Subject: Driverless shuttle cart for our campus

Dear team,

We run a large university campus and need a small autonomous electric shuttle cart to carry students and staff along mapped roads between fixed stops. We expect to take 50 a year.

Each cart seats six adults, 540 kg in all, and shelters them from sun and showers. It must be no longer than 4.6 m, no wider than 1.8 m over everything, and pass under a 2.1 m barrier. Empty mass may not exceed 950 kg, the limit of our service lift. Passengers should step in no higher than 380 mm. Speed humps need 100 mm of ground clearance, and the turning loops have a 6 m outer radius.

Fully laden, it should hold 18 km/h on the level, and stop, hold and restart on a 12% ramp. A day's work is 40 km, followed by 10 hours on an ordinary 230 V, 16 A socket. Please stay with a 48 V drive rated at 5 kW, which our technicians are trained for. Carts live outdoors, at 5 to 50 °C.

There will be no driver. The cart must see people and obstacles ahead and at its front corners. Any seated adult must be able to stop it. A rider's stop or a lost supply must bring it to rest within 15 m from full speed, laden, on the level. During the first months an attendant rides in front, and must be able to brake by foot with no power at all.

The builder is a medium-sized vehicle works with machining, moulding, presswork, welding, coating, upholstery and composites in house or close by. It also has regular suppliers of castings, forgings, extrusions, gears, springs, glass and electronics.

Regards,
Campus Transport

---

**What the route asks of the cart**

I design for 1,377 kg laden: 540 kg of riders and an estimated 837 kg of cart. x runs rearward from the kingpins and z up from the road.

- Level road: 2% rolling resistance is 270 N, and air adds about 40 N. At 5.9 m/s that is 1.8 kW.
- 12% ramp: 1,377 × 9.81 × 0.119 = 1,608 N. On a 230 mm wheel radius that is 370 N·m to hold, and 432 N·m to restart.
- Structure: three times the standing load over a hump.

**Six seats around a low floor**

| Choice | Taken | Weighed | Why it loses |
|---|---|---|---|
| Seating | two benches forward, one rearward | three forward | the third footwell falls on the gear case, whose rim stands about 374 mm high; the floor is at 331 |
| | | two benches of three | 470 mm each on a 1,410 mm cushion, and the middle rider is shut in |
| Drive | one motor, 14.7:1 axle | two direct hub motors | each needs 465 N·m peak; one geared motor needs 67 |
| Service brake | servo pulls a foot pedal by cable | brake by wire only | no braking by foot without power |
| Shells | vacuum-formed | injection-moulded | tools for 1.4 to 3 m shells don't suit 50 sets a year |

The rearward riders' feet rest on a footboard behind the axle.

**Frame: under the floor, over the axle**

Two 50 × 100 × 2.5 rails run below the floor. At x 2,555 they kick up 255 mm, because at floor level the axle would pass through them.

Four batteries' worth of mass on each side of the middle, with the front riders, puts 404 kg at x 1,300. With the middle bench full, the bending moment is 3.2 kN·m. Two rails at 18 cm³ each see 89 MPa, or 267 over a hump, against 355 for S355. About 450 kg of frame and body, spread over the length, adds 0.8 kN·m and brings the rails to some 330 over a hump.

The footboard hangs from 40 × 40 × 3 tubes. Two riders standing over its rearmost tube put 883 N on each side, 580 mm behind the drop post. That is 110 MPa, or about 330 over a hump. Rails and hangers are the frame's two thin margins. A hump should use no more than two thirds of yield, 237 MPa, so before release both need heavier tubes, with at least 26 cm³ in each rail and 7 in each hanger and drop post. That adds about 25 kg, under 2% of the laden cart.

**Drive and stopping**

Two helical stages, 65/17 × 77/20, give 14.7:1. The motor's 67 N·m peak becomes 930 N·m at the wheels after losses, twice what the ramp needs. Each half shaft carries 465 N·m through a 19.4 mm neck: 324 MPa in shear. S355 yields in shear near 200, so the shafts are 42CrMo4, which yields near 430 when quenched and tempered. Fatigue at the neck has still to be calculated.

A spring-applied brake on the motor gives 35 × 14.7 = 515 N·m at the axle whenever its supply fails. That holds the ramp. On the level it gives 2,240 N, or 1.63 m/s², and stops the cart from 5.9 m/s in 10.7 m without the drums.

In service a geared servo pulls the pedal with 30 mm of cable, and an equaliser shares the pull between two drum brakes. The cable can go slack, so a foot can always press further.

**Steering without a wheel**

A 520 W servo turns the column through a 2:1 gear pair: 30 N·m rated, 60 peak. On the pinion's 8.25 mm pitch radius that is 3.6 and 7.3 kN at the rack. With 66 mm of travel the wheels turn about 35° outside and 43° inside.

Turning the tyres at standstill takes an estimated 240 N·m each. Straight ahead that needs 4.4 kN. At full lock the inner wheel's lever shrinks to 50 mm and the need rises to about 7.0 kN, which leaves almost nothing for friction.

**Eyes, buttons and the stop loop**

The lidar stands 44 mm above the canopy's front on a steel bow, so the plastic doesn't carry it. Two short-range scanners watch the nose's corners and a stereo camera looks ahead. A stop button on the console and one over each bench lie in a single closed loop with the key, the charger's interlock and a watchdog relay. When it opens, traction is cut, the motor brake falls in and the servo applies the drums.

**What each family is made of at 50 sets a year**

| Pieces | Material | Process and what it asks |
|---|---|---|
| Rails, members, posts | S355 tube | sawn, welded, powder-coated; straight lengths |
| Frame brackets, lugs, arms | S355, S235 plate | laser-cut, some folded |
| Pillars, roof supports, grab bar | S355 tube | bent; one radius per piece |
| Nose, seat box, rear body, canopy | ASA, 3 to 5 mm | vacuum-formed; drafted sides, lamp pockets open upward |
| Floor, footboard | 5052-H32, 4 mm | laser-cut; punched, embossed and folded |
| Gear case | A356 | sand-cast, 2° draft, then milled |
| Gears and geared shafts | 16MnCr5 | turned, hobbed, case-hardened |
| Half shafts, rack, column | 42CrMo4 | turned or sawn; splines and teeth cut |
| Front hubs; drums | C45; cast iron | turned |
| Rack housing, column blocks | 6061-T6 | sawn bar, bored |
| Bulkhead, battery clamps | PP | laser-cut |
| Windscreen | acrylic, 5 mm | laser-cut flat |
| Cushions, backrests | plywood, foam, leathercloth | board cut, foam poured in a mould, cover stretched over |

Bought: motor, servos, differential, brakes, struts, leaf springs, wheels, batteries, charger, computer, sensors and lamps.

**Power and wiring**

Eight sealed 6 V, 225 Ah batteries hold 10.8 kWh. At 224 kg they are heavy, but the mass limit allows them, and they sit low between the axles. Forty kilometres at about 300 N is 3.3 kWh at the wheels, or 4.8 from the pack at 70% efficiency. Electronics at 200 W for 8 hours add 1.6.

Traction cables and signal leads run in separate lanes under the floor, and nearly all pass it through grommets. Roof leads climb a front pillar. The motor's encoder and brake leads have slack for the axle's travel.

**Building and servicing it**

Weld and coat the frame, then hang the complete rear axle. Fit the steering gear, front corners, floor, pedal, electrics and wheels. The seat box and rear body drop over their posts, and the two forward benches bolt through them; the rear one stands on bearers above. Nose and roof follow, and the stop loop is proved last.

Battery terminals are reached through openings under the front cushion. Changing a battery means lifting off the bench and the seat box.

**Against the brief**

The model doesn't yet have the changes needed before release: it still has the lighter tubes in the rails, hangers and drop posts, and it lacks the walking pace over mapped humps, the attendant's key for reverse, a cure for steering at standstill and unlike switch plugs.

| Target | Verdict |
|---|---|
| 50 a year | met: the largest tools are forming bucks, casting patterns and foam moulds |
| Six riders, 540 kg | missed as drawn, about 330 MPa over a hump against 237; the heavier tubes bring it under 237, but weld fatigue must be checked before release; rails and footboard hangers to be load-tested |
| Length 4.6 m | met, 4.18 m |
| Width 1.8 m | met, 1.62 m over the mirrors |
| Height 2.1 m | met, 1.86 m at the lidar |
| Mass 950 kg | estimated 837, which is 10% over my 760 kg allowance, and about 860 with the heavier tubes; to be weighed |
| Step 380 mm | met, 332 on the footboard's ribs and 331 at the floor's edge |
| Clearance 100 mm | 113 under the gear case at ride height, but on tyres drawn unsquashed: if they sink more than 13 laden, it needs taller tyres, so that squash is to be settled before release; missed with the front springs fully in, 72 under the arms' hangers. Before release the cart must be made to cross mapped humps at walking pace, so that the springs hardly sink; the clearance there is to be measured laden, as the tyres squash too |
| Turning radius 6 m | met, about 5.3 at the nose's corner |
| 18 km/h | met, 21 at 3,600 rpm |
| 12% ramp | holds with 515 N·m, restarts with 930; the climb's 432 exceeds the rated 220, so I need your longest ramp's length to work out the motor's heating, and long ramps are to be heat-tested |
| Stop in 15 m | met by calculation, 10.7, which leaves 0.7 s for the brake to bite; to be tested |
| 40 km, 10 h charge | to be tested; 6.4 kWh before stops and starts, 25 A charger, which draws about 6 A of the socket's 16. Each stop from full speed adds some 10 Wh, so the route's stops are to be summed against the pack's capacity at 5 °C |
| 48 V, 5 kW | met |
| 5 to 50 °C, outdoors | to be tested; the computer's box has slots but no fan, and its temperature with up to 97 W inside must first be calculated for 50 °C |
| Sun and showers | canopy, windscreen and roll-down curtains fitted; to be tested in rain |
| View ahead and at front corners | fitted; coverage to be tested |
| Stop from every seat | a button over each bench, at most about 600 mm from a small adult's shoulder; to be tested with short riders |
| Foot brake without power | direct cables fitted; the foot force for a stop isn't shown, and is to be worked out and tested |

Weak spots still open:

- Steering at standstill on full lock is at the servo's limit, so the cart should roll as it steers. Before release the computer must be made to insist on that, or a stronger servo fitted.
- The canopy hides nearly everything behind the lidar below roof height. Reversing needs an attendant. Before release the traction controller must therefore be made to refuse reverse unless an attendant releases it with a separate key; a blocked cart with nobody in charge waits for help.
- The two steering limit switches and the pedal switch have like plugs, so each is proved at commissioning. A later repair could still swap them, so they need plugs that fit only their own sockets.

design.py (build123d, millimetres) builds the pieces and their assembly, and ends with product, the parts list, where each made piece names the folder of its shop programs. Part 1 of 5:

FILE: design.py
"""Driverless six-seat campus shuttle. x runs rearward from the kingpins, y to the right, z up from the road."""
import math
from contextlib import contextmanager
from functools import cache, partial
from itertools import cycle

from build123d import *


# ---------------------------------------------------------------- sizes: wheels
WHEELBASE, AXLE_Z, FRONT_TRACK, REAR_TRACK, TYRE_W = 2880, 230, 1110, 1200, 205
TRAIL = 15  # the front wheels run behind their kingpins and so centre themselves
STUD_CIRCLE, WHEEL_FACE, HUB_WEB, DISC_T, HUB_NOSE = 101.6, 10, -5, 4, 58  # golf-cart wheel, 4 x M12 x 1.5 on 4 inches
FINE_PITCH, LEAD_IN, FORK_PLAY = 1.5, 0.6, 0.8  # wheel bolts and plugs; the mouths of press seats; forks over their eyes, which the bolts draw shut

# ---------------------------------------------------------------- sizes: frame
EDGE_BREAK = 0.3  # on those cut edges of large pieces that a hand or the harness meets
RAIL, SQUARE, FLAT, SEAT_BAR, ROOF_TUBE, BUMPER = (50, 100, 2.5), (40, 40, 2), (40, 20, 2), (40, 20, 3), (20, 40, 1.5), (25, 25, 2)  # wide, high, wall
HEAVY_SQUARE = 40, 40, 3  # the tubes from which the footboard hangs
RAIL_Y, RAIL_Z, RAIL_FRONT, KICK_X, KICK, REAR_RAIL_Z, RAIL_END = 220, 235, -110, 2555, 60, 490, 3295
RAIL_TOP, DECK_Z, FLOOR_T, MAT_T = RAIL_Z + RAIL[1] / 2, 325, 4, 2
FLOOR_Z, MEMBER_Z = DECK_Z + FLOOR_T, DECK_Z - SQUARE[1] / 2
FLOOR_FRONT, FLOOR_REAR, SILL_Y = 420, 2510, 698
BENCH_X, BAR_X, POST_Y, CAP_T = (1000, 2090), (110, 400), 600, 8
POST_X = [x + bar for x in BENCH_X for bar in BAR_X]
MEMBER_X = [780, 1800, *POST_X]
UPPER_MEMBER, REAR_MEMBER, REAR_MEMBER_L = (2790, 560), (3270, 420), 880  # x, z
FOOT_TUBE_X, FOOT_TUBE_L, FOOT_SCREW_X, FOOT_SCREW_Y = (3405, 3630, 3850), 1180, 7, (-540, -300, 300, 540)
TOWER_Z, DASH_TUBE, STEERING_TIE, PLATE_T = 630, (300, 580), (180, 235), 6
SOCKET, SOCKET_L, SOCKET_BOLT, SUPPORT_Y, GRAB_Y = (38, 2.5), 110, 22, 400, 130
SUPPORT_X, GRAB_X = UPPER_MEMBER[0] - 20 - SOCKET[0] / 2, FOOT_TUBE_X[-1] - 20 - SOCKET[0] / 2
SUPPORT_Z, GRAB_Z = 490, DECK_Z - SOCKET_L
PIVOT_TUBE, SPACER, SLEEVE = (30, 3), (16, 4.5), (14, 2.5)  # across, wall
PILOT = 3.8  # for 4.8 tapping screws
BUFFER, BUFFER_GAP = (50, 50), 45  # the rear axle meets its buffers after 45 of travel, and they are solid at 65
BULKHEAD_T, BULKHEAD_SCREW_Y, BULKHEAD_SCREW_Z, BULKHEAD_GROMMETS = 4, (-540, -180, 180, 540), (440, 590), [(-135, 455), (-175, 560)]  # y, z: phases, signals

# ---------------------------------------------------------------- sizes: body
WALL, TUB_WALL, CANOPY_WALL, COVER_T, BOARD_T, GLASS_T, PAD_T = 3, 3.5, 5, 1, 12, 5, 3
TRIM_END, TRIM, TRIM_HOLES = 2450, (35, 50, 2), (-960, -500, 500, 960)
TRIM_MID, BODY_Z, SEAT_Z = (FLOOR_FRONT + TRIM_END) / 2, FLOOR_Z + MAT_T, 630
SEAT_BOX_X, SEAT_BOX = 1300, (600, 1410, SEAT_Z - BODY_Z, 6, 3, 30)  # long, wide, high, draft along, draft across, edge radius
SEAT_BOX_GAP, RIM_GAP = 2.5, 0.5  # under the shells' trimmed rims
REAR_BODY_Z, REAR_BOX_X, REAR_BOX = 350, 2535, (800, 1400, 280, 3, 3, 30)
FENDER = [(2400, 300), (2612, 707, 330), (3255, 707, 420), (3398, 400, 200), (3404, 300)]
FENDER_Y, FENDER_R, LIP_R, ARCH_CENTRE, ARCH_R, ARCH_Y = 708, 36, 10, (2905, 200), 318, 720
INLET_Y, INLET_Z, CHARGE_LAMP_Z, TAIL_LAMP_Y, TAIL_LAMP_Z = -550, 510, 425, 560, 450
TAIL_SCREW_Y, TAIL_SCREW_Z, TAIL_SKIN_X = (-600, -250, 250, 600), 366, 3400
NOSE_ROWS = [(380, -176, 690, 3.7), (425, -184, 687, 3.7), (470, -192, 684, 3.7), (515, -200, 680, 3.7), (560, -201, 675, 3.55), (605, -186, 664, 3.35), (648, -157, 648, 3.2),
             (688, -103, 626, 3.2), (728, -23, 598, 3.3), (766, 66, 557, 3.4), (798, 155, 497, 3.4), (824, 248, 405, 3.4)]  # z, front, half width, fullness
NOSE_BACK, LEDGE_Z, NOSE_RIM, NOSE_LEAN, CHIN = 420, 800, (329, 540), 15, (200, 400, 470)  # chin: half width below, above, z
CHIN_Y, CHIN_Z, CHIN_X, CHIN_LEAN, LAMP_Y, LAMP_Z, INDICATOR_X, SENSOR_Z = 90, 500, -197.5, 10, 400, 615, 30, 562
LAMP_X, LAMP_DIP, HEADLAMP_SIZE, LAMP_PEG, POCKET, POCKET_FLARE, POCKET_R = -105, 1, (92, 50, 22), 30, (100, 58), 20, 4  # the pocket's back wall aims the beam
SENSOR_LEAN, SENSOR_DROP, SENSOR_OUT, SENSOR_GAP, SENSOR_SCREW_X = 20.5, 37, 44, 2, 20  # the shelf is folded level against the skin's lean
FASCIA_X, FASCIA_Z, FASCIA_H, FASCIA_T, NUMBER_PLATE, NUMBER_PLATE_T, PLATE_SCREW_Y = -288, 400, 124, 2.5, (540, 116), 1, 200
STAY_Y, STAY_T, CLIP_SCREW_X, CONSOLE_SCREW_X = 250, 5, 212, (292, 332)
CONSOLE_X, CONSOLE_HALF, CONSOLE_Z, CONSOLE_T = (272, 420), 222, 885, 2
STOP_BUTTON, KEY_SWITCH, STAND_Y, STAND_X, STAND_SCREW_X, SCREEN_Z, VESA = (375, 130), (375, 30), -150, 455, 385, 1005, 75
GUARD_CENTRE, GUARD_R, GUARD_TILT, GUARD_DEPTH, GUARD_Y, GUARD_SCREWS = (18, MEMBER_Z), 402, 15, 80, 553, (-85, 0, 85)
FIREWALL_HALF, FIREWALL_T, FIREWALL_SCREWS = 395, 1.5, (-350, -120, 120, 350)
PILLAR, PILLAR_Y, PILLAR_FOOT, PILLAR_KNEE, SCREEN_RAKE, PILLAR_R = (50, 25, 2), 655, (392, 555), (214, 860), 22, 150
FOOT_BOLTS, MIRROR_U, GLASS_U, GLASS_HALF, GLASS_SCREWS, CLIP_U, WIPER = (45, 135), 530, (-50, 665), 672, (130, 380, 630), -22, (520, 560)
ROOF_X, ROOF_Z, ROOF_RAKE, CANOPY, CANOPY_R = 1935, 1624, 1.9, (2990, 1480, 160), 70
ROOF_RAIL_Y, ROOF_RAIL_H, ROOF_RAIL_X = PILLAR_Y - PILLAR[1] / 2 - ROOF_TUBE[0] / 2, 40, (-1450, 1420)
ROOF_TIES, ROOF_BOLT_Y, CAMERA_BOLT_Y, CAMERA_X, CAMERA_H = (-1180, 1394), 420, 35, -1400, -55
BOW, BOW_X, BOW_FOOT_H, BOW_KNEE_Y, BOW_BOLT_Y, MOUNT_Y = (25, 25, 2), (-1275, -400, 400, 1200), 45, 550, 400, 28  # the bows rise to the canopy, clear of the riders' heads
RIDER_STOP = (-72, -20)  # a stop button over each bench: ahead of its bow, and below it
CURTAIN_D, CURTAIN_OUT, CURTAINS = 96, 93, ((-1050, 680, (-210, 210)), (-130, 1100, (-410, 0, 410)), (1000, 1100, (-410, 0, 410)))  # middle, long, straps
CURTAIN_DROP, REAR_CURTAIN, CURTAIN_CORE = 70, (1400, 168), 24  # rear: long, drop
LIDAR_X, LIDAR_PLATE_T, PEDESTAL_H, LIDAR_DOWEL_X, LIDAR_LEAD_X, ANTENNA = BOW_X[0], 4, 40, 30, -1200, (-800, 200)
EXTINGUISHER_Z, GRAB_TOP, HOOP = (1420, 1500), 1180, (32, 2)
CUSHION, BACKREST = (535, 1410, 86, 2, 2, 28), (245, 1410, 72, 2, 2, 26)
BAR_L, SIDE_TUBE, HIP_TUBE, SIDE_TUBE_Y, BACK_BARS, BACK_BOLT_Y = 1490, (25, 2), (20, 1.5), 722, (60, 185), 450
CUSHION_Y, CUSHION_SCREW_X, CUSHION_SCREW_Z, ANGLE_T = 650, (436, 466), 7.5, 2  # two angles under each cushion are screwed to tabs on its rear bar
FRONT_BACK, REAR_BACK = (585, 215, 8), (690, 228, 18)  # foot of the backrest's board in the bench, and its lean
REAR_BENCH, BEARER_END = (3610, 730), 3090
REAR_POST_X = (BEARER_END, REAR_BENCH[0] - BAR_X[1])
FOOTBOARD, FOOTBOARD_HALF, FOOTBOARD_LIP = (3402, 3880), 600, 27
TREAD, TREAD_X, TREAD_PITCH, TREAD_COUNT = (50, 10, 3), (3470, 3555, 3690, 3760), 80, 14  # ribs: long, wide, high; their rows
BOX_X, BOX_Y, BOX_H, BOX_T, LID_T, LID_SCREW_X = (425, 750), (-660, -130), 135, 2, 4, (-120, 120)

# ---------------------------------------------------------------- sizes: front suspension and steering
KINGPIN_Y, ARM_PIVOT_Z, ARM_OUTER, PIVOT_L, HANGER_X, BUSH_L, ARM_T = 440, 150, -65, 190, 70, 60, 6
ARM_H, ARM_EAR, ARM_BEND_R = 42, 30, 14  # the sides' depth, their straight run from each bolt, and their bends
CARRIER_T, KNUCKLE, STRUT_Y, STRUT_HOLES = 25, (40, 100, 40), -118, ((-72, 16), (-72, 64))  # knuckle: wide, high, reach behind the kingpin
EAR_IN, EAR_OUT, STEERING_ARM, ARM_Z = 52.2, 75, (110, 17), (28, 48)  # the kingpin's shoulder spans the ears; arm: long, inward
NIPPLE_D, NIPPLE_STUD = 6, 5.5  # grease nipple DIN 71412 A, M6 x 1, in the knuckle's front face between its bushes
RACK_Z, RACK_D, RACK_HALF, RACK_BALL, RACK_FLAT, RACK_TRAVEL, RACK_TEETH = 312, 22, 200, 222, 5.5, 66, 35
COLUMN_RAKE, PINION = 20, (1.5, 11, 0.6)  # module, teeth, shift
RACK_OFFSET = PINION[0] * (PINION[1] / 2 + PINION[2] - 1) + RACK_FLAT
WEB_X, CHANNEL_T, CHANNEL_Y, CHANNEL_Z = 30, 5, (-100, 140), (-75, 425)
HOUSING, HOUSING_BOLTS, COVER_SCREW_Y, COVER_TAP = (65, 160, 60), [(y, z) for y in (-58, 58) for z in (-21, 21)], 26, 13
BLOCK_Z, HEAD_Z, BLOCK_T, BLOCK_BOLTS, HEAD_BOLTS = 119, 400, 20, (-27, 27), (-30, 100)
STEERING_GEARS, STEERING_MOTOR, SERVO_CIRCLE, SERVO_PILOT = (2, 50, 25), (-21, 72), 70, 50
JOINT_Z, PIN_Z, GEAR_PIN_Z = 50, (60, 96), 449
RACK_JOINT_D, RACK_STOP, SWITCH_GAP, LIMIT_GAP = 28, RACK_TRAVEL + 2, 1.5, 1
SWITCH_X, SWITCH_Y, SWITCH_PITCH = RACK_D / 2 - RACK_OFFSET + LIMIT_GAP, 24, 1  # in the rack's housing, on each side of the pinion
ROD_HEAD, ROD_BALL_D, ROD_NECK_D, ROD_BALL_W = (38, 14), 28, 17, 28  # wide-angle rod end: its ball has a neck on each side

# ---------------------------------------------------------------- sizes: rear axle and brakes
HELIX, BACKLASH, FIRST_STAGE, FINAL_STAGE, CASE_TILT = 15, 0.18, (2, 17, 65), (2.5, 20, 77), 10  # module, pinion, wheel: 14.7 to 1
CLUSTER_X = FINAL_STAGE[0] * (FINAL_STAGE[1] + FINAL_STAGE[2]) / 2 / math.cos(math.radians(HELIX))
INPUT_X = CLUSTER_X + FIRST_STAGE[0] * (FIRST_STAGE[1] + FIRST_STAGE[2]) / 2 / math.cos(math.radians(HELIX))
CASE_R, CASE_WALL, CASE_SIDE, CASE_ROOM, CASE_FACE, CASE_FLANGE, CASE_DRAFT, SEAT_END, CASE_PILOT = (114, 84), 7, 16, 45, 75, 14, 2, 60.1, 62
AXLE_BOSS_R, AXLE_FLARE_R = 60, 98  # the boss spreads as a cone into the side wall, which carries the axle's bending
CASE_SCREWS = [(-124, 0), *((x, s * y) for x, y in ((-88, 88), (60, 117), (205, 96), (277, 67)) for s in (-1, 1))]
CASE_DOWELS, OIL_PLUG, AXLE_CIRCLE, MOTOR_CIRCLE, RING_CIRCLE, BRAKE_CIRCLE = [(120, 108), (120, -108)], (70, 68), 96, 184, 122, 88
OIL_BOSS, MOTOR_SPLINE, SHAFT_SPLINE, DRUM_SPLINE = 68, 19, 22, 27  # teeth of module 1
MOTOR_L, MOTOR_BRAKE, TERMINAL_BOX, PHASE_Z = 235, (120, 55), (30, 108, 20, 100), (36, 60, 84)  # brake: across, long; box: half width, top, from, to
AXLE_TUBE, AXLE_TUBE_Z, BACKPLATE_Z = (60, 4), (85, 520), 548
SPRING_Y, SPRING_HALF, SPRING_EYE, SPRING_SEAT, SPRING_PACK, U_BOLT_Y, SADDLE_Y = 400, 390, 13, -42, 24, 31, 15
SHACKLE_Z, DAMPER_Y, DAMPER_LOW, DAMPER_TOP_Z, DAMPER_EYE, LUG_T = 385, 310, -62, 508, 30, 5
CAM_X, SHOE_PIN, SHOE_Z, SHOE_SPRING, CAM_LEVER, CAM_SWING = 63, (-62, 14), 24, (42, 48), 80, 6
BRAKE_PLATE_Y, PEDAL, PEDAL_Y, PEDAL_T, PEDAL_SWING = 453, (600, 215), 430, 10, 30
PEDAL_PAD, CABLE_PIN, PEDAL_TAIL, PEDAL_STOP, SPRING_POST, PEDAL_SWITCH = (-40, 270), 60, 60, (-19, -35), (-125, -60), (17, 42)
CRANK, CRANK_R, CRANK_START, CRANK_SWING, ANCHOR_Z = (930, 200), 25, -105, 82, 238  # 30 of cable: 10 close the shoes, 8 stretch it, 12 are left for wear
PLATE_GAP, CHEEK_GAP, CHEEK_T, ANCHOR_T, CABLE_SPREAD, EYE_Z, KEEPER_Z = BRAKE_PLATE_Y - PLATE_T / 2 - PEDAL_Y, 20.5, 8, 8, 20, 8.5, 14
ANCHOR_LOW, EQUALISER_REACH, SPRING_Z = CABLE_SPREAD + 14, 8, -11

# ---------------------------------------------------------------- sizes: electrics
BATTERY, BATTERY_X, BATTERY_PITCH = (180, 260, 250), 1300, (192, 266)  # GC2 case, which may be 183 x 264
TRAY, TRAY_T, HOLD_DOWN, ROD_Y = (380, 1068, 40), 2, (44, 120, 15), BATTERY_PITCH[1]
UNITS = {"Motor controller": (2345, -160, 190, 230, 75), "Contactor": (2300, 140, 60, 80, 85), "Main fuse": (2410, 140, 44, 110, 40),
         "Branch fuses": (2410, 270, 60, 130, 40), "Minus bar": (2290, 270, 44, 130, 20),
         "Charger": (2345, -420, 190, 200, 90), "Converter": (2345, 410, 150, 120, 50), "Inertial unit": (2345, 520, 50, 70, 25),
         "Accelerator base": (560, 570, 110, 80, 35)}  # x, y, long, wide, high
BOX_UNITS = {"Computer": (595, -515, 220, 230, 75), "Ethernet switch": (525, -315, 90, 130, 30), "Satellite receiver": (525, -203, 80, 80, 30)}
BOARD, BOARD_AT, BOARD_HOLES, STANDOFF = (130, 150, 1.6), (665, -305), [(x, y) for x in (-60, 0, 60) for y in (-70, 0, 70)], 10
GROMMETS, GROMMET_D = [(1535, 0), (2290, 20), (2400, 20), (680, -170), (605, -170)], 56  # battery, power, signal, box rear, box front
ANCHOR_BAR_T, EARTH_STUD, CABLE_BEARER_X, CABLE_BEARER_Z = 8, (2270, -565), (850, 1250, 1700, 2100), 235
PLUGS = {"supply": (46, 61), "contactor": (30, 61), "controller": (10, 61), "tail lamps": (-14, 61), "front lamps": (-39, 61), "console": (-47, 45), "riders": (-47, 32),
         "charger": (-47, 19), "steering": (-45, 6), "brake": (-45, -7), "left limit": (-47, -20), "right limit": (-47, -33), "pedal": (-47, -46),
         "accelerator": (-42, -62), "computer": (-22, -62)}  # on the interface board
USB_SOCKET = (30, -52)

SIDES, X, Y, Z = (-1, 1), Vector(1, 0, 0), Vector(0, 1, 0), Vector(0, 0, 1)
CUT, KEEP = Mode.SUBTRACT, Mode.INTERSECT


# ================================================================ features that the pieces are built from
def sin(a):
    return math.sin(math.radians(a))


def cos(a):
    return math.cos(math.radians(a))


def tan(a):
    return math.tan(math.radians(a))


def aim(at, z=Z, x=None):
    return Plane(origin=at, z_dir=z, x_dir=x).location


def point(frame, *p):
    return (frame * Pos(*p)).position


def way(frame, *v):
    return point(frame, *v) - frame.position


def circle_of(d, count, first=0, about=(0, 0)):
    return [(about[0] + d / 2 * cos(first + 360 * k / count), about[1] + d / 2 * sin(first + 360 * k / count)) for k in range(count)]


def rounded_path(corners, radii, closed):
    """Lines and arcs through the corners, each rounded by its radius."""
    spans = []
    for k, (p, r) in enumerate(zip(corners, radii)):
        if r:
            a, b = (corners[k - 1] - p).normalized(), (corners[(k + 1) % len(corners)] - p).normalized()
            half = a.get_angle(b) / 2
            spans.append((p + a * (r / tan(half)), p + (a + b).normalized() * (r / sin(half) - r), p + b * (r / tan(half))))
        else:
            spans.append((p, None, p))
    edges = []
    for k, (start, middle, end) in enumerate(spans):
        if middle is not None:
            edges.append(Edge.make_three_point_arc(start, middle, end))
        following = spans[(k + 1) % len(spans)][0]
        if (closed or k < len(spans) - 1) and (following - end).length > 1e-6:
            edges.append(Edge.make_line(end, following))
    return Wire(edges)


def outline(points):
    """A sketch through (x, y) or (x, y, corner radius)."""
    if sum(a[0] * b[1] - b[0] * a[1] for a, b in zip(points, [*points[1:], points[0]])) < 0:
        points = points[::-1]
    return Face(rounded_path([Vector(p[0], p[1]) for p in points], [p[2] if len(p) > 2 else 0 for p in points], True))


def rect(x0, x1, y0, y1, r=0):
    return [(x0, y0, r), (x1, y0, r), (x1, y1, r), (x0, y1, r)]


def centred(long, wide, r=0, x=0, y=0):
    return rect(x - long / 2, x + long / 2, y - wide / 2, y + wide / 2, r)


def mirrored(half):
    """An outline from its half on the +x side."""
    return [*half, *((-p[0], *p[1:]) for p in half[::-1])]


def folded(line, t, r=None):
    """The section of a sheet, t thick, folded along this middle line with the inside radius r."""
    r, p = r or t, [Vector(*q) for q in line]
    normals = [Z.cross(b - a).normalized() for a, b in zip(p, p[1:])]
    sides = []
    for side in SIDES:
        row = []
        for k, q in enumerate(p):
            a, b = normals[max(k - 1, 0)], normals[min(k, len(normals) - 1)]
            q, turn = q + (a + b) * (side * t / 2 / (1 + a.dot(b))), a.cross(b).Z
            row.append((q.X, q.Y, 0 if abs(turn) < 1e-9 else r if turn * side > 0 else r + t))
        sides.append(row)
    return sides[0] + sides[1][::-1]


def slab(sketch, low, high, plane=Plane.XY, mode=Mode.ADD):
    face = outline(sketch) if isinstance(sketch, list) else sketch
    extrude(plane.offset(low) * face, high - low, dir=plane.z_dir, mode=mode)


def spin(profile, mode=Mode.ADD):
    revolve(Plane.XZ * outline(profile), Axis.Z, mode=mode)


def pegs(d, spots, long, along=Z, mode=Mode.ADD):
    with Locations(*(aim(Vector(*p), along) for p in spots)):
        Cylinder(d / 2, long, align=(Align.CENTER, Align.CENTER, Align.MIN), mode=mode)


def holes(d, spots, deep, along=Z):
    pegs(d, spots, deep, along, CUT)


def lead_in(d, mouths, along=Z):
    """Chamfers the mouths of bores that run along this way."""
    with Locations(*(aim(Vector(*p), along) for p in mouths)):
        Cone(d / 2 + LEAD_IN, d / 2, LEAD_IN, align=(Align.CENTER, Align.CENTER, Align.MIN), mode=CUT)


def edges_broken(sheet, t):
    """A piece of sheet, t thick, with its cut edges broken on both sides."""
    def square(edge):
        a, b = (face.normal_at(edge @ 0.5) for face in part.faces() if edge in face.edges())
        return abs(a.dot(b)) < 0.5

    with BuildPart() as part:
        add(sheet)
        chamfer([e for e in part.edges() if not e.is_closed and abs(e.length - t) > 0.001 and square(e)], EDGE_BREAK)
    return part.part


def at_height(spots, z):
    return [(x, y, z) for x, y in spots]


def flank(start, steps, sign=1):
    """(r, z) along steps of (diameter, end, chamfer), with a lead-in at each corner that faces an end; sign -1 for a bore."""
    points, sizes = [], [sign * s[0] for s in steps]
    for k, (d, end, *rest) in enumerate(steps):
        for z, others, into in ((start, sizes[:k], 1), (end, sizes[k + 1:], -1)):
            c = (rest[0] if rest else 0.6) if sign * d > max(others, default=-1e9) + 1.5 else 0
            points += [(d / 2 - sign * c, z), (d / 2, z + into * c)][::into] if c else [(d / 2, z)]
        start = end
    return points


def turned(start, steps, bores=()):
    """The half section of a turned piece."""
    inside = flank(start, bores, -1) if bores else [(0, start), (0, steps[-1][1])]
    return flank(start, steps) + inside[::-1]


def tooth_points(module, teeth, shift=0, helix=0, backlash=0.1, tip=None, root=None):
    """For each involute tooth: two points of the root fillet and five up one flank, then the same down the other."""
    m, angle = module / cos(helix), math.atan(tan(20) / cos(helix))
    pitch, base = m * teeth / 2, m * teeth / 2 * math.cos(angle)
    tip, root = tip / 2 if tip else pitch + module * (1 + shift), root / 2 if root else pitch - module * (1.25 - shift)
    involute = lambda a: math.tan(a) - a
    half = lambda r: (m * (math.pi / 2 + 2 * shift * tan(20)) - backlash) / (2 * pitch) + involute(angle) - involute(math.acos(min(base / r, 1)))
    foot = max(base, root + 0.35 * module)
    spread = min(0.28 * module / root, 0.92 * math.pi / teeth - half(foot))
    rows = [(root, half(foot) + spread), (root + (foot - root) / 3, half(foot) + 0.3 * spread), *((r, half(r)) for r in (foot + (tip - foot) * k / 4 for k in range(5)))]
    side = [(r, -a) for r, a in rows] + rows[::-1]
    return [[Vector(r * math.cos(a + 2 * math.pi * k / teeth), r * math.sin(a + 2 * math.pi * k / teeth)) for r, a in side] for k in range(teeth)]


def gear_teeth(module, teeth, low, high, helix=0, **sizes):
    """A toothed drum from low to high, with a tooth on +x at half its width."""
    rows, edges = tooth_points(module, teeth, helix=helix, **sizes), []
    for p, following in zip(rows, [*rows[1:], rows[0]]):
        edges += [*(Edge.make_three_point_arc(*p[k:k + 3]) for k in (0, 2, 4, 7, 9, 11)), Edge.make_line(p[6], p[7]), Edge.make_line(p[13], following[0])]
    face, twist = Face(Wire(edges)), math.degrees((high - low) * sin(helix) / (module * teeth / 2))
    if helix:
        add(Solid.extrude_linear_with_rotation(Pos(0, 0, low) * Rot(0, 0, -twist / 2) * face, (0, 0, low), (0, 0, high - low), twist))
    else:
        slab(face, low, high)


def spline_bore(teeth):
    """The broached mate of a spline of module 1."""
    return [(p.X, p.Y) for row in tooth_points(1, teeth, backlash=-0.06, tip=teeth + 2.3, root=teeth - 1.9) for p in (*row[2:7:2], *row[7:12:2])]


def toothed(start, steps, gears):
    """A shaft whose steps at the numbers in gears carry teeth: {step: (module, teeth, other sizes)}."""
    ends = [start, *(s[1] for s in steps)]
    spin(turned(start, steps))
    for k, (module, teeth, sizes) in gears.items():
        spin(rect(steps[k][0] / 2 - 2.6 * module, steps[k][0], ends[k], ends[k + 1]), CUT)
        gear_teeth(module, teeth, ends[k], ends[k + 1], tip=steps[k][0], **sizes)


def box_section(section):
    w, h, wall = section
    return Face(outline(centred(w, h, 2 * wall)).outer_wire(), [outline(centred(w - 2 * wall, h - 2 * wall, wall)).outer_wire()])


def box_tube(section, start, end, bevels=(0, 0)):
    """A length of box tube along x, its ends sawn at these bevels."""
    extra = section[1] * any(bevels)
    slab(box_section(section), start - extra, end + extra, Plane.YZ)
    if extra:
        slab([(x + z * tan(b), z) for x, b, order in ((start, bevels[0], 1), (end, bevels[1], -1)) for z in (-extra * order, extra * order)], -extra, extra, Plane.XZ, KEEP)


def break_ends(part):
    """Breaks the edges of a sawn length's square ends."""
    chamfer(part.faces().filter_by(Axis.X).edges(), EDGE_BREAK)


def round_tube(size, start, end):
    spin(rect(size[0] / 2 - size[1], size[0] / 2, start, end))


def bent(section, path, radius):
    """Tube or rod bent through (x, z) corners; section is (d, wall) or a box."""
    corners = [Vector(x, 0, z) for x, z in path]
    if len(section) == 3:
        face = box_section(section)
    else:
        face = Face(Wire.make_circle(section[0] / 2), [Wire.make_circle(section[0] / 2 - section[1])] if section[1] else [])
    heading = corners[1] - corners[0]
    sweep(Plane(corners[0], Y.cross(heading), heading) * face, rounded_path(corners, [0, *[radius] * (len(path) - 2), 0], False))


def swollen(corners, radius, floor):
    """The hull of the corners grown by the radius, above z = floor."""
    with BuildPart() as part:
        ConvexPolyhedron(corners, align=None)
        offset(amount=radius, kind=Kind.ARC)
        split(bisect_by=Plane.XY.offset(floor))
    return part.part


def tub(size, inset=0, floor=0):
    """A drafted box with round edges, standing on z = 0."""
    long, wide, high, along, across, r = size
    corners = [(i * (long / 2 - r / cos(along) - z * tan(along)), j * (wide / 2 - r / cos(across) - z * tan(across)), z) for i in SIDES for j in SIDES for z in (-50, high - r)]
    return swollen(corners, r - inset, floor)


def skin_point(solid, origin, heading, wall=WALL):
    """Where a line from inside a buck leaves the sheet formed over it; z is the outward normal and x lies level."""
    hits = solid.find_intersection_points(Axis(origin, heading))
    spot, normal = max(hits, key=lambda hit: hit[0].dot(Vector(heading)))
    normal = normal if normal.dot(Vector(heading)) > 0 else -normal
    return aim(spot + normal * wall, normal, Z.cross(normal))


def pierce(d, frames, deep=WALL):
    with Locations(*frames):
        Cylinder(d / 2, 2 * deep + 4, mode=CUT)


# ================================================================ frames that place groups of pieces
ROOF = Pos(ROOF_X, 0, ROOF_Z) * Rot(0, -ROOF_RAKE, 0)
COLUMN = Pos(STEERING_ARM[0], 0, RACK_Z) * Rot(0, COLUMN_RAKE, 0) * Pos(RACK_OFFSET, 0, 0)
CASE = aim((WHEELBASE, 0, AXLE_Z), -Y, (cos(CASE_TILT), 0, sin(CASE_TILT)))
CASE_HALVES = [CASE, CASE * Rot(180, 0, 0)]
CORNERS = [Pos(0, s * KINGPIN_Y, AXLE_Z) * Rot(0, 0, 90 - 90 * s) for s in SIDES]
AXLES = [aim((WHEELBASE, 0, AXLE_Z), Y * s, Z) for s in SIDES]
WHEELS = [aim((x, s * track / 2, AXLE_Z), Y * s, Z) for x, track in ((TRAIL, FRONT_TRACK), (WHEELBASE, REAR_TRACK)) for s in SIDES]
ANCHOR = aim((MEMBER_X[0] - ANCHOR_T / 2, PEDAL_Y, ANCHOR_Z), X, Y)
BENCHES = [*(Pos(x, 0, SEAT_Z) for x in BENCH_X), Pos(REAR_BENCH[0], 0, REAR_BENCH[1]) * Rot(0, 0, 180)]
PILLAR_FACE = aim((PILLAR_KNEE[0], 0, PILLAR_KNEE[1]), (-cos(SCREEN_RAKE), 0, sin(SCREEN_RAKE)), -Y) * Pos(0, 0, PILLAR[0] / 2)
DASH = Pos(NOSE_RIM[0], 0, NOSE_RIM[1]) * Rot(0, 90 - NOSE_LEAN, 0) * Pos(0, 0, 1)
GUARD = Pos(GUARD_CENTRE[0], 0, GUARD_CENTRE[1]) * Rot(0, 90 - GUARD_TILT, 0) * Pos(0, 0, GUARD_R - GUARD_DEPTH)


# ================================================================ welded frame
KICK_L = (REAR_RAIL_Z - RAIL_Z) / sin(KICK)
KICK_TOP_X = KICK_X + KICK_L * cos(KICK)
POST_L, BUFFER_TOP = SEAT_Z - TUB_WALL - CAP_T - DECK_Z, AXLE_Z + AXLE_TUBE[0] / 2 + BUFFER_GAP + BUFFER[1]


def plain_tube(section, start, end, bevels=(0, 0)):
    with BuildPart() as part:
        box_tube(section, start, end, bevels)
    return part.part


def make_main_rail():
    with BuildPart() as part:
        box_tube(RAIL, RAIL_FRONT, KICK_X, (0, -KICK / 2))
        break_ends(part)
    return part.part


def make_kick_tube():
    return plain_tube(RAIL, 0, KICK_L, (KICK / 2, KICK / 2))


def make_rear_rail():
    return plain_tube(RAIL, 0, RAIL_END - KICK_TOP_X, (-KICK / 2, 0))


def make_cross_member():
    return plain_tube(SQUARE, 20 - SILL_Y, SILL_Y - 20)


def make_front_member():
    with BuildPart() as part:
        box_tube(SQUARE, 20 - SILL_Y, SILL_Y - 20)
        holes(PILOT, [(y, 20, 0) for y in (*FIREWALL_SCREWS, *(s * GUARD_Y + g for s in SIDES for g in GUARD_SCREWS))], 5, -Y)
    return part.part


def make_bulkhead_member():
    with BuildPart() as part:
        box_tube(SQUARE, 20 - SILL_Y, SILL_Y - 20)
        holes(PILOT, [(y, -20, 0) for y in BULKHEAD_SCREW_Y], 5, Y)
    return part.part


def make_sill_tube():
    with BuildPart() as part:
        box_tube(SQUARE, FLOOR_FRONT - TRIM_MID, FLOOR_REAR - TRIM_MID)
        break_ends(part)
        holes(PILOT, [(x, 0, 20) for x in TRIM_HOLES], 5, -Z)
    return part.part


def make_rear_member():
    return plain_tube(HEAVY_SQUARE, -REAR_MEMBER_L / 2, REAR_MEMBER_L / 2)


def make_seat_post():
    return plain_tube(SQUARE, 0, POST_L)


def make_bulkhead_post():
    with BuildPart() as part:
        box_tube(SQUARE, 0, POST_L)
        holes(PILOT, [(z - DECK_Z, 0, -20) for z in BULKHEAD_SCREW_Z], 5)
    return part.part


def make_buffer_post():
    return plain_tube(SQUARE, 0, REAR_RAIL_Z - RAIL[1] / 2 - BUFFER_TOP - CAP_T)


def make_rear_post():
    return plain_tube(SQUARE, 0, REAR_BENCH[1] - SQUARE[1] - CAP_T - REAR_RAIL_Z - RAIL[1] / 2)


def make_post_cap():
    with BuildPart() as part:
        slab(centred(*SQUARE[:2], 4), 0, CAP_T)
        holes(8, [(0, 0)], CAP_T)
    return part.part


def make_drop_post():
    return plain_tube(HEAVY_SQUARE, 0, REAR_MEMBER[1] - 20 - RAIL_TOP)


def make_footboard_arm():
    with BuildPart() as part:
        box_tube(HEAVY_SQUARE, -20, FOOT_TUBE_X[-1] + 20 - REAR_MEMBER[0])
        break_ends(part)
    return part.part


def make_footboard_tube():
    with BuildPart() as part:
        box_tube(SQUARE, -FOOT_TUBE_L / 2, FOOT_TUBE_L / 2)
        break_ends(part)
        holes(PILOT, [(y, -FOOT_SCREW_X, 20) for y in FOOT_SCREW_Y], 5, -Z)
    return part.part


REAR_BUMPER_PATH = [(-700, 170), (-700, 0), (700, 0), (700, 170)]


def make_rear_bumper():
    with BuildPart() as part:
        bent(BUMPER, REAR_BUMPER_PATH, 3 * BUMPER[0])
    return part.part


def make_tail_tab():
    with BuildPart() as part:
        slab(rect(-15, 15, DECK_Z + BUMPER[1] - TAIL_SCREW_Z, 12, 2), -LUG_T, 0)
        holes(6.6, [(0, 0)], LUG_T, -Z)
    return part.part


def make_socket():
    with BuildPart() as part:
        round_tube(SOCKET, 0, SOCKET_L)
        holes(8.5, [(-20, 0, SOCKET_BOLT)], 40, X)
    return part.part


def make_tower_post():
    return plain_tube(SQUARE, 0, TOWER_Z - RAIL_TOP)


def make_tower_beam():
    with BuildPart() as part:
        slab(folded([(-42.5, 36), (-42.5, 2.5), (42.5, 2.5), (42.5, 36)], 5, 8), -370, 370, Plane.XZ)
        holes(13, [(0, s * (KINGPIN_Y + STRUT_Y)) for s in SIDES], 5)
    return part.part


def make_dash_post():
    return plain_tube(SQUARE, 0, DASH_TUBE[1] - 20 - RAIL_TOP)


DASH_HALF = PILLAR_Y - PILLAR[1] / 2 - PLATE_T


def make_dash_tube():
    with BuildPart() as part:
        box_tube(SQUARE, -DASH_HALF, DASH_HALF)
        holes(PILOT, [(y, -20, 0) for y in FIREWALL_SCREWS], 5, Y)
    return part.part


def foot_bolts():
    leg = (Vector(*PILLAR_KNEE) - Vector(*PILLAR_FOOT)).normalized()
    return [(PILLAR_FOOT[0] + leg.X * u, PILLAR_FOOT[1] + leg.Y * u) for u in FOOT_BOLTS]


def make_pillar_plate():
    with BuildPart() as part:
        slab([(-26, -24, 4), (100, -24, 8), (100, 0, 8), (40, 112, 10), (8, 108, 10), (-8, 32, 8), (-26, 26, 4)], 0, PLATE_T)
        holes(9, [(x - DASH_TUBE[0], z - DASH_TUBE[1]) for x, z in foot_bolts()], PLATE_T)
    return part.part


def make_scuttle_stay():
    top = LEDGE_Z - WALL - STAY_T / 2 - DASH_TUBE[1]
    with BuildPart() as part:
        slab(folded([(-22.5, -15), (-22.5, 35), (-125, top), (48, top)], STAY_T), -22, 22, Plane.XZ)
        holes(6, [(x - DASH_TUBE[0], 0, top - STAY_T) for x in (CLIP_SCREW_X, *CONSOLE_SCREW_X)], 2 * STAY_T)
    return part.part


def make_steering_tie():
    with BuildPart() as part:
        box_tube(SQUARE, RAIL[0] / 2 - RAIL_Y, RAIL_Y - RAIL[0] / 2)
    return part.part


def plain_cable_bearer():
    with BuildPart() as part:  # the harness is tied to it
        slab(centred(40, 2 * RAIL_Y - RAIL[0]), 0, LUG_T)
    return part.part


def make_cable_bearer():
    return edges_broken(plain_cable_bearer(), LUG_T)


def make_battery_anchor():
    with BuildPart() as part:
        slab(rect(POST_X[0] + 20 - BATTERY_X, POST_X[1] - 20 - BATTERY_X, -20, 20), -ANCHOR_BAR_T, 0)
        holes(9, [(0, 0)], ANCHOR_BAR_T, -Z)
    return part.part


def plain_steering_channel():
    (left, right), t, back = CHANNEL_Y, CHANNEL_T, WEB_X + 38
    with BuildPart() as part:
        slab(folded([(back, left), (WEB_X + t / 2, left), (WEB_X + t / 2, right), (back, right)], t), *CHANNEL_Z)
        with Locations(*(COLUMN.inverse() * Pos(x, 0, z) * Pos(30, 0, -30) for x, z in (STEERING_TIE, DASH_TUBE))):
            Box(100, 400, 100, mode=CUT)  # notches that sit on the tie and the dash tube
        holes(9, [(WEB_X, y, z) for y, z in (*HOUSING_BOLTS, *((y, BLOCK_Z + BLOCK_T / 2) for y in BLOCK_BOLTS), *((y, HEAD_Z + BLOCK_T / 2) for y in HEAD_BOLTS))], t, X)
        holes(13.5, [(WEB_X, s * SWITCH_Y, 0) for s in SIDES], t, X)
    return part.part


def make_steering_channel():
    return edges_broken(plain_steering_channel(), CHANNEL_T)


def make_nose_arm():
    front = FASCIA_X + FASCIA_T
    with BuildPart() as part:
        slab([(-35, 205, 6), (-35, 275, 6), (-95, 275, 20), (-215, 450, 20), (front, 450), (front, 350), (-230, 350, 20), (-115, 205, 20)], 0, 5)
    return part.part


def plain_fascia():
    half, t = (FASCIA_H - FASCIA_T) / 2, FASCIA_T
    with BuildPart() as part:
        slab(folded([(45, -half), (t / 2, -half), (t / 2, half), (150, half)], t), -285, 285, Plane.XZ)
        for s in SIDES:
            slab([(45, s * 290), (160, s * 290), (160, s * 170)], 50, 70, mode=CUT)
        holes(6.6, [(0, s * PLATE_SCREW_Y, 0) for s in SIDES], t, X)
    return part.part


def make_fascia():
    return edges_broken(plain_fascia(), FASCIA_T)


CHIN_RISE = CHIN_Z - FASCIA_Z - FASCIA_H / 2


def make_chin_tab():
    lean = lambda z: (PAD_T + 2.5) / cos(CHIN_LEAN) + (CHIN_RISE - z) * tan(CHIN_LEAN)
    with BuildPart() as part:
        slab(folded([(48, 2.5), (lean(2.5), 2.5), (lean(CHIN_RISE + 12), CHIN_RISE + 12)], 5), -15, 15, Plane.XZ)
        holes(6, [(0, 0, CHIN_RISE)], 15, (cos(CHIN_LEAN), 0, sin(CHIN_LEAN)))
    return part.part


def make_pivot_hanger():
    with BuildPart() as part:
        slab([(-21, RAIL_Z - RAIL[1] / 2 - ARM_PIVOT_Z), (-23, -23, 22), (23, -23, 22), (21, RAIL_Z - RAIL[1] / 2 - ARM_PIVOT_Z)], 0, PLATE_T)
        holes(30.3, [(0, 0)], PLATE_T)
    return part.part


def make_pivot_tube():
    with BuildPart() as part:
        round_tube(PIVOT_TUBE, 2 - PIVOT_L / 2, PIVOT_L / 2 - 2)
    return part.part


def make_shackle_tube():
    with BuildPart() as part:
        round_tube(PIVOT_TUBE, 2 - BUSH_L / 2, BUSH_L / 2 - 2)
    return part.part


def make_spring_hanger():
    top, half = RAIL_TOP - AXLE_Z - SPRING_EYE, (BUSH_L + FORK_PLAY) / 2 + 2
    with BuildPart() as part:
        slab(folded([(-half, -22), (-half, top - 2), (half, top - 2), (half, -22)], 4, 6), -25, 25, Plane.YZ)
        slab([(-25, top), (-25, -22, 18), (25, -22, 18), (25, top)], -40, 40, Plane.XZ, KEEP)
        holes(12.5, [(0, -40, 0)], 80, Y)
    return part.part


def make_damper_lug():
    top = UPPER_MEMBER[1] - 20 - DAMPER_TOP_Z
    with BuildPart() as part:
        slab([(-16, top), (-16, -16, 15), (16, -16, 15), (16, top)], 0, LUG_T)
        holes(10.5, [(0, 0)], LUG_T)
    return part.part


def plain_brake_plate():
    x, z, top = CRANK[0] - PEDAL[0], CRANK[1] - PEDAL[1], RAIL_TOP - PEDAL[1]
    with BuildPart() as part:
        slab([(-178, top), (-150, -78, 15), (400, -78, 30), (528, top - 20, 5), (528, top)], 0, PLATE_T)
        slab(rect(60, 165, -45, 30, 25), 0, PLATE_T, mode=CUT)
        holes(12.2, [(0, 0)], PLATE_T)
        holes(12.5, [PEDAL_SWITCH], PLATE_T)
        holes(8, [PEDAL_STOP, SPRING_POST], PLATE_T)
        holes(SERVO_PILOT + 0.3, [(x, z)], PLATE_T)
        holes(5.5, circle_of(SERVO_CIRCLE, 4, 45, (x, z)), PLATE_T)
    return part.part


def make_brake_plate():
    return edges_broken(plain_brake_plate(), PLATE_T)


def plain_pedal_cheek():
    top, end = RAIL_TOP - PEDAL[1], MEMBER_X[0] + ANCHOR_T / 2 - PEDAL[0]
    with BuildPart() as part:
        slab([(-178, top), (-150, -78, 15), (20, -55, 30), (end, ANCHOR_Z - ANCHOR_LOW - PEDAL[1] - 6, 5), (end, top)], 0, CHEEK_T)
        holes(16.04, [(0, 0)], CHEEK_T)
        holes(9, [PEDAL_STOP, SPRING_POST], CHEEK_T)
    return part.part


def make_pedal_cheek():
    return edges_broken(plain_pedal_cheek(), CHEEK_T)


ADJUSTERS = [(-EYE_Z, s * CABLE_SPREAD) for s in SIDES]  # one above the other, open to a spanner from the side


def make_cable_anchor():
    with BuildPart() as part:
        slab(rect(-CHEEK_GAP, PLATE_GAP, -ANCHOR_LOW, RAIL_TOP - ANCHOR_Z), 0, ANCHOR_T)
        holes(10, ADJUSTERS, ANCHOR_T)
    return part.part


# ================================================================ floor and body panels
def unit_screws(unit):
    x, y, long, wide, _ = unit
    return [(x + i * (long / 2 - 10), y + j * (wide / 2 - 8)) for i in SIDES for j in SIDES if long > 100 or i == j]


FLOOR_SCREWS = [spot for unit in UNITS.values() for spot in unit_screws(unit)]
BOX_SCREWS = [spot for unit in BOX_UNITS.values() for spot in unit_screws(unit)]
PEDAL_SLOT = rect(PEDAL[0] - 105, PEDAL[0] + 25, PEDAL_Y - 21, PEDAL_Y + 21, 5)


def plain_floor():
    with BuildPart() as part:
        slab(rect(FLOOR_FRONT, FLOOR_REAR, -SILL_Y - 20, SILL_Y + 20), 0, FLOOR_T)
        for x in POST_X:
            for s in SIDES:
                slab(centred(52, 52, 6, x, s * POST_Y), 0, FLOOR_T, mode=CUT)
        slab(PEDAL_SLOT, 0, FLOOR_T, mode=CUT)
        holes(5.5, [(TRIM_MID + x, s * SILL_Y) for x in TRIM_HOLES for s in SIDES], FLOOR_T)
        holes(PILOT, FLOOR_SCREWS + BOX_SCREWS, FLOOR_T)
        holes(9, [(BATTERY_X, s * ROD_Y) for s in SIDES], FLOOR_T)
        holes(GROMMET_D, GROMMETS, FLOOR_T)
        holes(6.6, [EARTH_STUD], FLOOR_T)
    return part.part


def make_floor():
    return edges_broken(plain_floor(), FLOOR_T)


MAT_HALF = SILL_Y + 22 - TRIM[0] - 1


def make_front_mat():
    end, (x, y, long, wide, _) = SEAT_BOX_X - SEAT_BOX[0] / 2 + 20, UNITS["Accelerator base"]
    with BuildPart() as part:
        slab([(FLOOR_FRONT + 2, BOX_Y[1] + 1), (BOX_X[1] + 1, BOX_Y[1] + 1), (BOX_X[1] + 1, -MAT_HALF), (end, -MAT_HALF), (end, MAT_HALF), (FLOOR_FRONT + 2, MAT_HALF)], 0, MAT_T)
        slab(PEDAL_SLOT, 0, MAT_T, mode=CUT)
        slab(centred(long + 4, wide + 4, 3, x, y), 0, MAT_T, mode=CUT)
    return part.part


def make_rear_mat():
    with BuildPart() as part:
        slab(rect(SEAT_BOX_X + SEAT_BOX[0] / 2 - 20, REAR_BOX_X - REAR_BOX[0] / 2 + 20, -MAT_HALF, MAT_HALF, 3), 0, MAT_T)
    return part.part


def make_sill_trim():
    w, h, t = TRIM
    with BuildPart() as part:
        slab([(0, 0), (w, 0), (w, t), (t, t), (t, h), (0, h)], FLOOR_FRONT - TRIM_MID, TRIM_END - TRIM_MID, Plane.YZ)
        break_ends(part)
        holes(5.5, [(x, 20 + t, 0) for x in TRIM_HOLES], t)
    return part.part


def make_rub_strip():
    with BuildPart() as part:
        slab(centred(15, REAR_BODY_Z - BODY_Z, 2), 0, 430, Plane.YZ)
    return part.part


def waterline(z, front, half, fullness):
    points = []
    for k in range(25):
        c, s = cos(7.5 * k), sin(7.5 * k)
        r = (abs(c) ** fullness + abs(s) ** fullness) ** (-1 / fullness)
        points.append((NOSE_BACK - (NOSE_BACK - front) * r * s, half * r * c, z))
    return Wire([Edge.make_spline(points, parameters=list(range(25))), Edge.make_line(points[-1], points[0])])


@cache
def nose_buck(grown=0):
    return Solid.make_loft([waterline(z + grown / 2, front - grown, half + grown, n) for z, front, half, n in NOSE_ROWS])


LAMP_SEATS = [aim((LAMP_X, s * LAMP_Y, LAMP_Z), (-cos(LAMP_DIP), 0, -sin(LAMP_DIP)), -Y) for s in SIDES]


def lamp_pocket(seat, grown=0):
    """The room for a headlamp: a step in the bonnet, open upward so that the shell leaves its buck."""
    (wide, high), deep = POCKET, 110
    half = lambda z: wide / 2 + grown / cos(POCKET_FLARE) + z * tan(POCKET_FLARE)
    with BuildPart() as part:
        slab(mirrored([(half(z), z) for z in (-grown, deep)]), -120, high / 2 + grown, Plane.XZ)
        fillet(part.edges().filter_by(lambda e: e.center().Z < deep - 1 and e.center().Y < 119), POCKET_R + grown)
    return seat * part.part


@cache
def nose_spots():
    buck = nose_buck()
    return {"indicator": [skin_point(buck, (INDICATOR_X, 0, LAMP_Z), Y * s) for s in SIDES],
            "sensor": [skin_point(buck, (-65, 0, SENSOR_Z), Y * s) for s in SIDES],
            "chin": [aim((CHIN_X, s * CHIN_Y, CHIN_Z), (-cos(CHIN_LEAN), 0, -sin(CHIN_LEAN)), -Y) * Pos(0, 0, WALL) for s in SIDES]}


def make_nose():
    (x, z), (low, high, chin), spots = NOSE_RIM, CHIN, nose_spots()
    with BuildPart() as inner:
        slab(rect(0, 400, -700, 700), LEDGE_Z - WALL, LEDGE_Z)
        add([lamp_pocket(seat, WALL) for seat in LAMP_SEATS])
        add(nose_buck(1.5), mode=KEEP)
    with BuildPart() as part:
        thicken(max(nose_buck().faces().filter_by(GeomType.BSPLINE), key=lambda f: f.area), WALL)
        slab(mirrored([(low, chin), (high, z), (800, z), (800, LEDGE_Z)]), -300, 500, Plane.YZ, KEEP)
        add(inner.part)
        add([lamp_pocket(seat) for seat in LAMP_SEATS], mode=CUT)
        for k, r in ((-1, POCKET_R + WALL), (-2, POCKET_R)):
            fillet([edge for rim in part.faces().sort_by(SortBy.AREA)[k].inner_wires() for edge in rim.edges()], r)
        split(bisect_by=Plane((x, 0, z), z_dir=(-cos(NOSE_LEAN), 0, -sin(NOSE_LEAN))))
        pierce(10.5, LAMP_SEATS + spots["indicator"] + spots["sensor"])
        pierce(6.6, [seat * Pos(LAMP_PEG, 0, 0) for seat in LAMP_SEATS] + [spot * Pos(s * SENSOR_SCREW_X, 0, 0) for spot in spots["sensor"] for s in SIDES])
        pierce(6.6, spots["chin"] + [Pos(CLIP_SCREW_X, s * STAY_Y, LEDGE_Z) for s in SIDES])
    return part.part


def dash_buck(inset, floor):
    r, top = 25, (LEDGE_Z - NOSE_RIM[1] - sin(NOSE_LEAN) - 25) / cos(NOSE_LEAN)
    corners = [(-u, s * half, z) for z, low, wide, narrow in ((-35, 96, 615, 495), (105, 112, 330, 300)) for u, half in ((low, wide), (top - z * tan(NOSE_LEAN), narrow)) for s in SIDES]
    return swollen(corners, r - inset, floor)


def make_dash():
    on_top = lambda spots: [DASH.inverse() * Pos(x, y, LEDGE_Z) for x, y in spots]
    with BuildPart() as part:
        add(dash_buck(0, 0))
        add(dash_buck(WALL, -5), mode=CUT)
        pierce(6.6, on_top((x, s * STAY_Y) for x in CONSOLE_SCREW_X for s in SIDES))
        pierce(24, on_top([(310, -90)]))  # leads to the console
    return part.part


def wheel_arch_buck(inset, floor):
    r, lean = 14, 8
    with BuildPart() as part:
        slab(rect(-400, 400, -400, 400), floor, GUARD_DEPTH + 10)
        for plane, half in ((Plane.XZ, 150), (Plane.YZ, 152)):
            slab(mirrored([(half - inset / cos(lean) - z * tan(lean), z) for z in (-40, 100)]), -400, 400, plane, KEEP)
        pegs(2 * (GUARD_R - inset), [(0, -400, GUARD_DEPTH - GUARD_R)], 800, Y, KEEP)
        fillet([e for e in part.edges() if e.center().Z > floor + 1], r - inset)
    return part.part


def guard_screws():
    return [GUARD.inverse() * aim((FLOOR_FRONT - WALL, y, MEMBER_Z), -X) for y in GUARD_SCREWS]


def make_wheel_arch():
    with BuildPart() as part:
        add(wheel_arch_buck(0, 0))
        add(wheel_arch_buck(WALL, -5), mode=CUT)
        pierce(5.5, guard_screws())
    return part.part

def make_firewall():
    low, high = FLOOR_FRONT - FIREWALL_T / 2, DASH_TUBE[0] + 20 + FIREWALL_T / 2
    with BuildPart() as part:
        slab(folded([(low, RAIL_TOP + 3), (low, 370), (high, DASH_TUBE[1] - 22), (high, DASH_TUBE[1] + 20)], FIREWALL_T), -FIREWALL_HALF, FIREWALL_HALF, Plane.XZ)
        holes(5.5, [(x - 2, y, z) for x, z in ((low, MEMBER_Z), (high, DASH_TUBE[1])) for y in FIREWALL_SCREWS], 4, X)
    return part.part


BULKHEAD_SCREWS = [(y, MEMBER_Z) for y in BULKHEAD_SCREW_Y] + [(s * POST_Y, z) for s in SIDES for z in BULKHEAD_SCREW_Z]


def make_bulkhead():
    inside = lambda z: REAR_BOX[1] / 2 - TUB_WALL - 3 - (z - REAR_BODY_Z) * tan(REAR_BOX[4])
    top = SEAT_Z - TUB_WALL - 3
    with BuildPart() as part:  # keeps the rear tyres' spray off the power electrics
        slab(mirrored([(inside(REAR_BODY_Z), RAIL_TOP + 5, 5), (inside(REAR_BODY_Z), REAR_BODY_Z), (inside(top), top, 26)]), 0, BULKHEAD_T)
        holes(5.5, BULKHEAD_SCREWS, BULKHEAD_T)
        holes(GROMMET_D, BULKHEAD_GROMMETS, BULKHEAD_T)
    return part.part


def plain_number_plate():
    with BuildPart() as part:
        slab(centred(*NUMBER_PLATE, 8), 0, NUMBER_PLATE_T)
        holes(6.6, [(s * PLATE_SCREW_Y, 0) for s in SIDES], NUMBER_PLATE_T)
    return part.part


def make_number_plate():
    return edges_broken(plain_number_plate(), NUMBER_PLATE_T)


HATCH_HALF = 520


def hatch(bench, shift):
    return rect(bench + BAR_X[0] + 30 - shift, bench + BAR_X[1] - 30 - shift, -HATCH_HALF, HATCH_HALF, 30)


BATTERY_HATCHES = [hatch(BENCH_X[0], SEAT_BOX_X), rect(POST_X[1] + 26 - SEAT_BOX_X, POST_X[1] + 115 - SEAT_BOX_X, -HATCH_HALF, HATCH_HALF, 30)]


def make_seat_box():
    with BuildPart() as part:
        add(tub(SEAT_BOX, 0, SEAT_BOX_GAP))
        add(tub(SEAT_BOX, TUB_WALL, -5), mode=CUT)
        for opening in BATTERY_HATCHES:  # over the terminals, either side of the rear seat bar
            slab(opening, SEAT_BOX[2] - 10, SEAT_BOX[2], mode=CUT)
        holes(SLEEVE[0] + 4, [(x - SEAT_BOX_X, s * POST_Y, SEAT_BOX[2] - 10) for x in POST_X[:2] for s in SIDES], 10)
    return part.part


@cache
def rear_buck(inset, floor):
    lean = REAR_BOX[4]
    with BuildPart() as fender:
        side = outline([(x - REAR_BOX_X, z - REAR_BODY_Z, *r) for x, z, *r in FENDER])
        slab(Face(side.outer_wire().offset_2d(-inset, Kind.INTERSECTION)) if inset else side, -800, 800, Plane.XZ)
        slab(mirrored([(FENDER_Y - inset / cos(lean) - z * tan(lean), z) for z in (-40, 400)]), -400, 1000, Plane.YZ, KEEP)
        fillet([e for e in fender.edges() if abs(e.center().Y) > 600 and e.center().Z > -39], FENDER_R - inset)
    with BuildPart() as part:
        add(fender.part)
        add(tub(REAR_BOX, inset, -30))
        r, half, point_out = ARCH_R + TUB_WALL - inset, ARCH_Y + 6 * bool(inset), 30 * bool(inset)  # the buck's arches end in cones, which are trimmed off
        axle = aim((ARCH_CENTRE[0] - REAR_BOX_X, 0, ARCH_CENTRE[1] - REAR_BODY_Z), Y, -Z)
        revolve(axle * (Plane.XZ * outline([(0, -half - point_out), (r, -half), (r, half), (0, half + point_out)])), Axis(axle.position, Y))
        split(bisect_by=Plane.XY.offset(floor))
        fillet(part.edges().filter_by(GeomType.ELLIPSE).filter_by(lambda e: e.length > 300), LIP_R + inset)
    return part.part


def rear_spots():
    buck = rear_buck(TUB_WALL, -5)
    return {"inlet": [skin_point(buck, (0, INLET_Y, INLET_Z - REAR_BODY_Z), -X, TUB_WALL)],
            "charge": [skin_point(buck, (0, INLET_Y, CHARGE_LAMP_Z - REAR_BODY_Z), -X, TUB_WALL)],
            "screw": [aim((TAIL_SKIN_X - REAR_BOX_X, y, TAIL_SCREW_Z - REAR_BODY_Z), X, Y) for y in TAIL_SCREW_Y],
            "lamp": [skin_point(buck, (0, s * TAIL_LAMP_Y, TAIL_LAMP_Z - REAR_BODY_Z), X, TUB_WALL) for s in SIDES]}


REAR_CUT_OUTS = [centred(48, 48, 7, x - REAR_BOX_X, s * RAIL_Y) for x in REAR_POST_X for s in SIDES]


def make_rear_body():
    with BuildPart() as part:
        add(rear_buck(0, RIM_GAP))
        add(rear_buck(TUB_WALL, -5), mode=CUT)
        for opening in (hatch(BENCH_X[1], REAR_BOX_X), *REAR_CUT_OUTS):
            slab(opening, 200, 400, mode=CUT)
        holes(36, [(SUPPORT_X - REAR_BOX_X, s * SUPPORT_Y, 250) for s in SIDES], 150)
        holes(SLEEVE[0] + 4, [(x - REAR_BOX_X, s * POST_Y, REAR_BOX[2] - 10) for x in POST_X[2:] for s in SIDES], 20)
        pierce(22.5, rear_spots()["inlet"])
        pierce(10.5, rear_spots()["charge"])
        pierce(10.5, rear_spots()["lamp"])
        pierce(9, rear_spots()["screw"])  # room for the plastic to grow
    return part.part


FOOT_SCREWS = [(x + FOOT_SCREW_X, y) for x in FOOT_TUBE_X for y in FOOT_SCREW_Y]
TREAD_RIBS = [(x, TREAD_PITCH * (j - (TREAD_COUNT - 1) / 2), 45 if (i + j) % 2 else -45) for i, x in enumerate(TREAD_X) for j in range(TREAD_COUNT)]


def tread_rib(top):
    long, wide, high = TREAD
    with BuildPart() as part:
        extrude(Pos(0, 0, top - high) * outline(centred(long + 2 * high, wide + 2 * high, wide / 2 + high - 1)), high, taper=45)
    return part.part


def plain_footboard():
    (front, rear), t, half = FOOTBOARD, FLOOR_T, FOOTBOARD_HALF
    with BuildPart() as part:
        slab(folded([(-half + t / 2, -FOOTBOARD_LIP), (-half + t / 2, t / 2), (half - t / 2, t / 2), (half - t / 2, -FOOTBOARD_LIP)], t), front, rear - 3 * t, Plane.YZ)
        slab(folded([(rear - 30, t / 2), (rear - t / 2, t / 2), (rear - t / 2, -FOOTBOARD_LIP)], t), 3 * t - half, half - 3 * t, Plane.XZ)
        holes(5.5, FOOT_SCREWS, t)
        holes(HOOP[0] + 3, [(GRAB_X, s * GRAB_Y) for s in SIDES], t)
    return part.part


def make_footboard():
    with BuildPart() as part:
        add(edges_broken(plain_footboard(), FLOOR_T))
        with Locations(*(Pos(x, y) * Rot(0, 0, turn) for x, y, turn in TREAD_RIBS)):
            add(tread_rib(FLOOR_T + TREAD[2]))
            add(tread_rib(TREAD[2]), mode=CUT)
    return part.part


def make_footboard_edging():
    (front, rear), half = FOOTBOARD, FOOTBOARD_HALF + PAD_T / 2
    with BuildPart() as part:
        slab(folded([(front, -half), (rear + PAD_T / 2, -half), (rear + PAD_T / 2, half), (front, half)], PAD_T), -FOOTBOARD_LIP, 0)
    return part.part


GRAB_PATH = [(-GRAB_Y, 0), (-GRAB_Y, GRAB_TOP - GRAB_Z), (GRAB_Y, GRAB_TOP - GRAB_Z), (GRAB_Y, 0)]
HOOP_R = 96


def make_grab_bar():
    with BuildPart() as part:
        bent(HOOP, GRAB_PATH, HOOP_R)
        holes(8.5, [(s * GRAB_Y, -20, SOCKET_BOLT) for s in SIDES], 40, Y)
    return part.part


# ================================================================ benches
SIDE_TUBE_Z, SIDE_R, HIP_Z, HIP_R = FLAT[1] + SIDE_TUBE[0] / 2, 62, 192, 50


def back_frame(back):
    """x runs up the backrest's board and z out of its padded side."""
    x, z, lean = back
    return aim((x, 0, z), (-cos(lean), 0, sin(lean)), (sin(lean), 0, cos(lean)))


def behind_back(back, u):
    p = point(back_frame(back), u, 0, -SIDE_TUBE_Z)
    return p.X, p.Z


def side_tube_path(back):
    return [(BAR_X[0] - 25, SIDE_TUBE_Z), (465, SIDE_TUBE_Z), behind_back(back, 0), behind_back(back, BACK_BARS[1] + 30)]


def hip_rail_path(back, foot):
    level = (HIP_Z - behind_back(back, 0)[1]) / cos(back[2])
    return [(foot - 75, SIDE_TUBE_Z), (foot, SIDE_TUBE_Z), (foot + 75, HIP_Z), behind_back(back, level), behind_back(back, 75)]
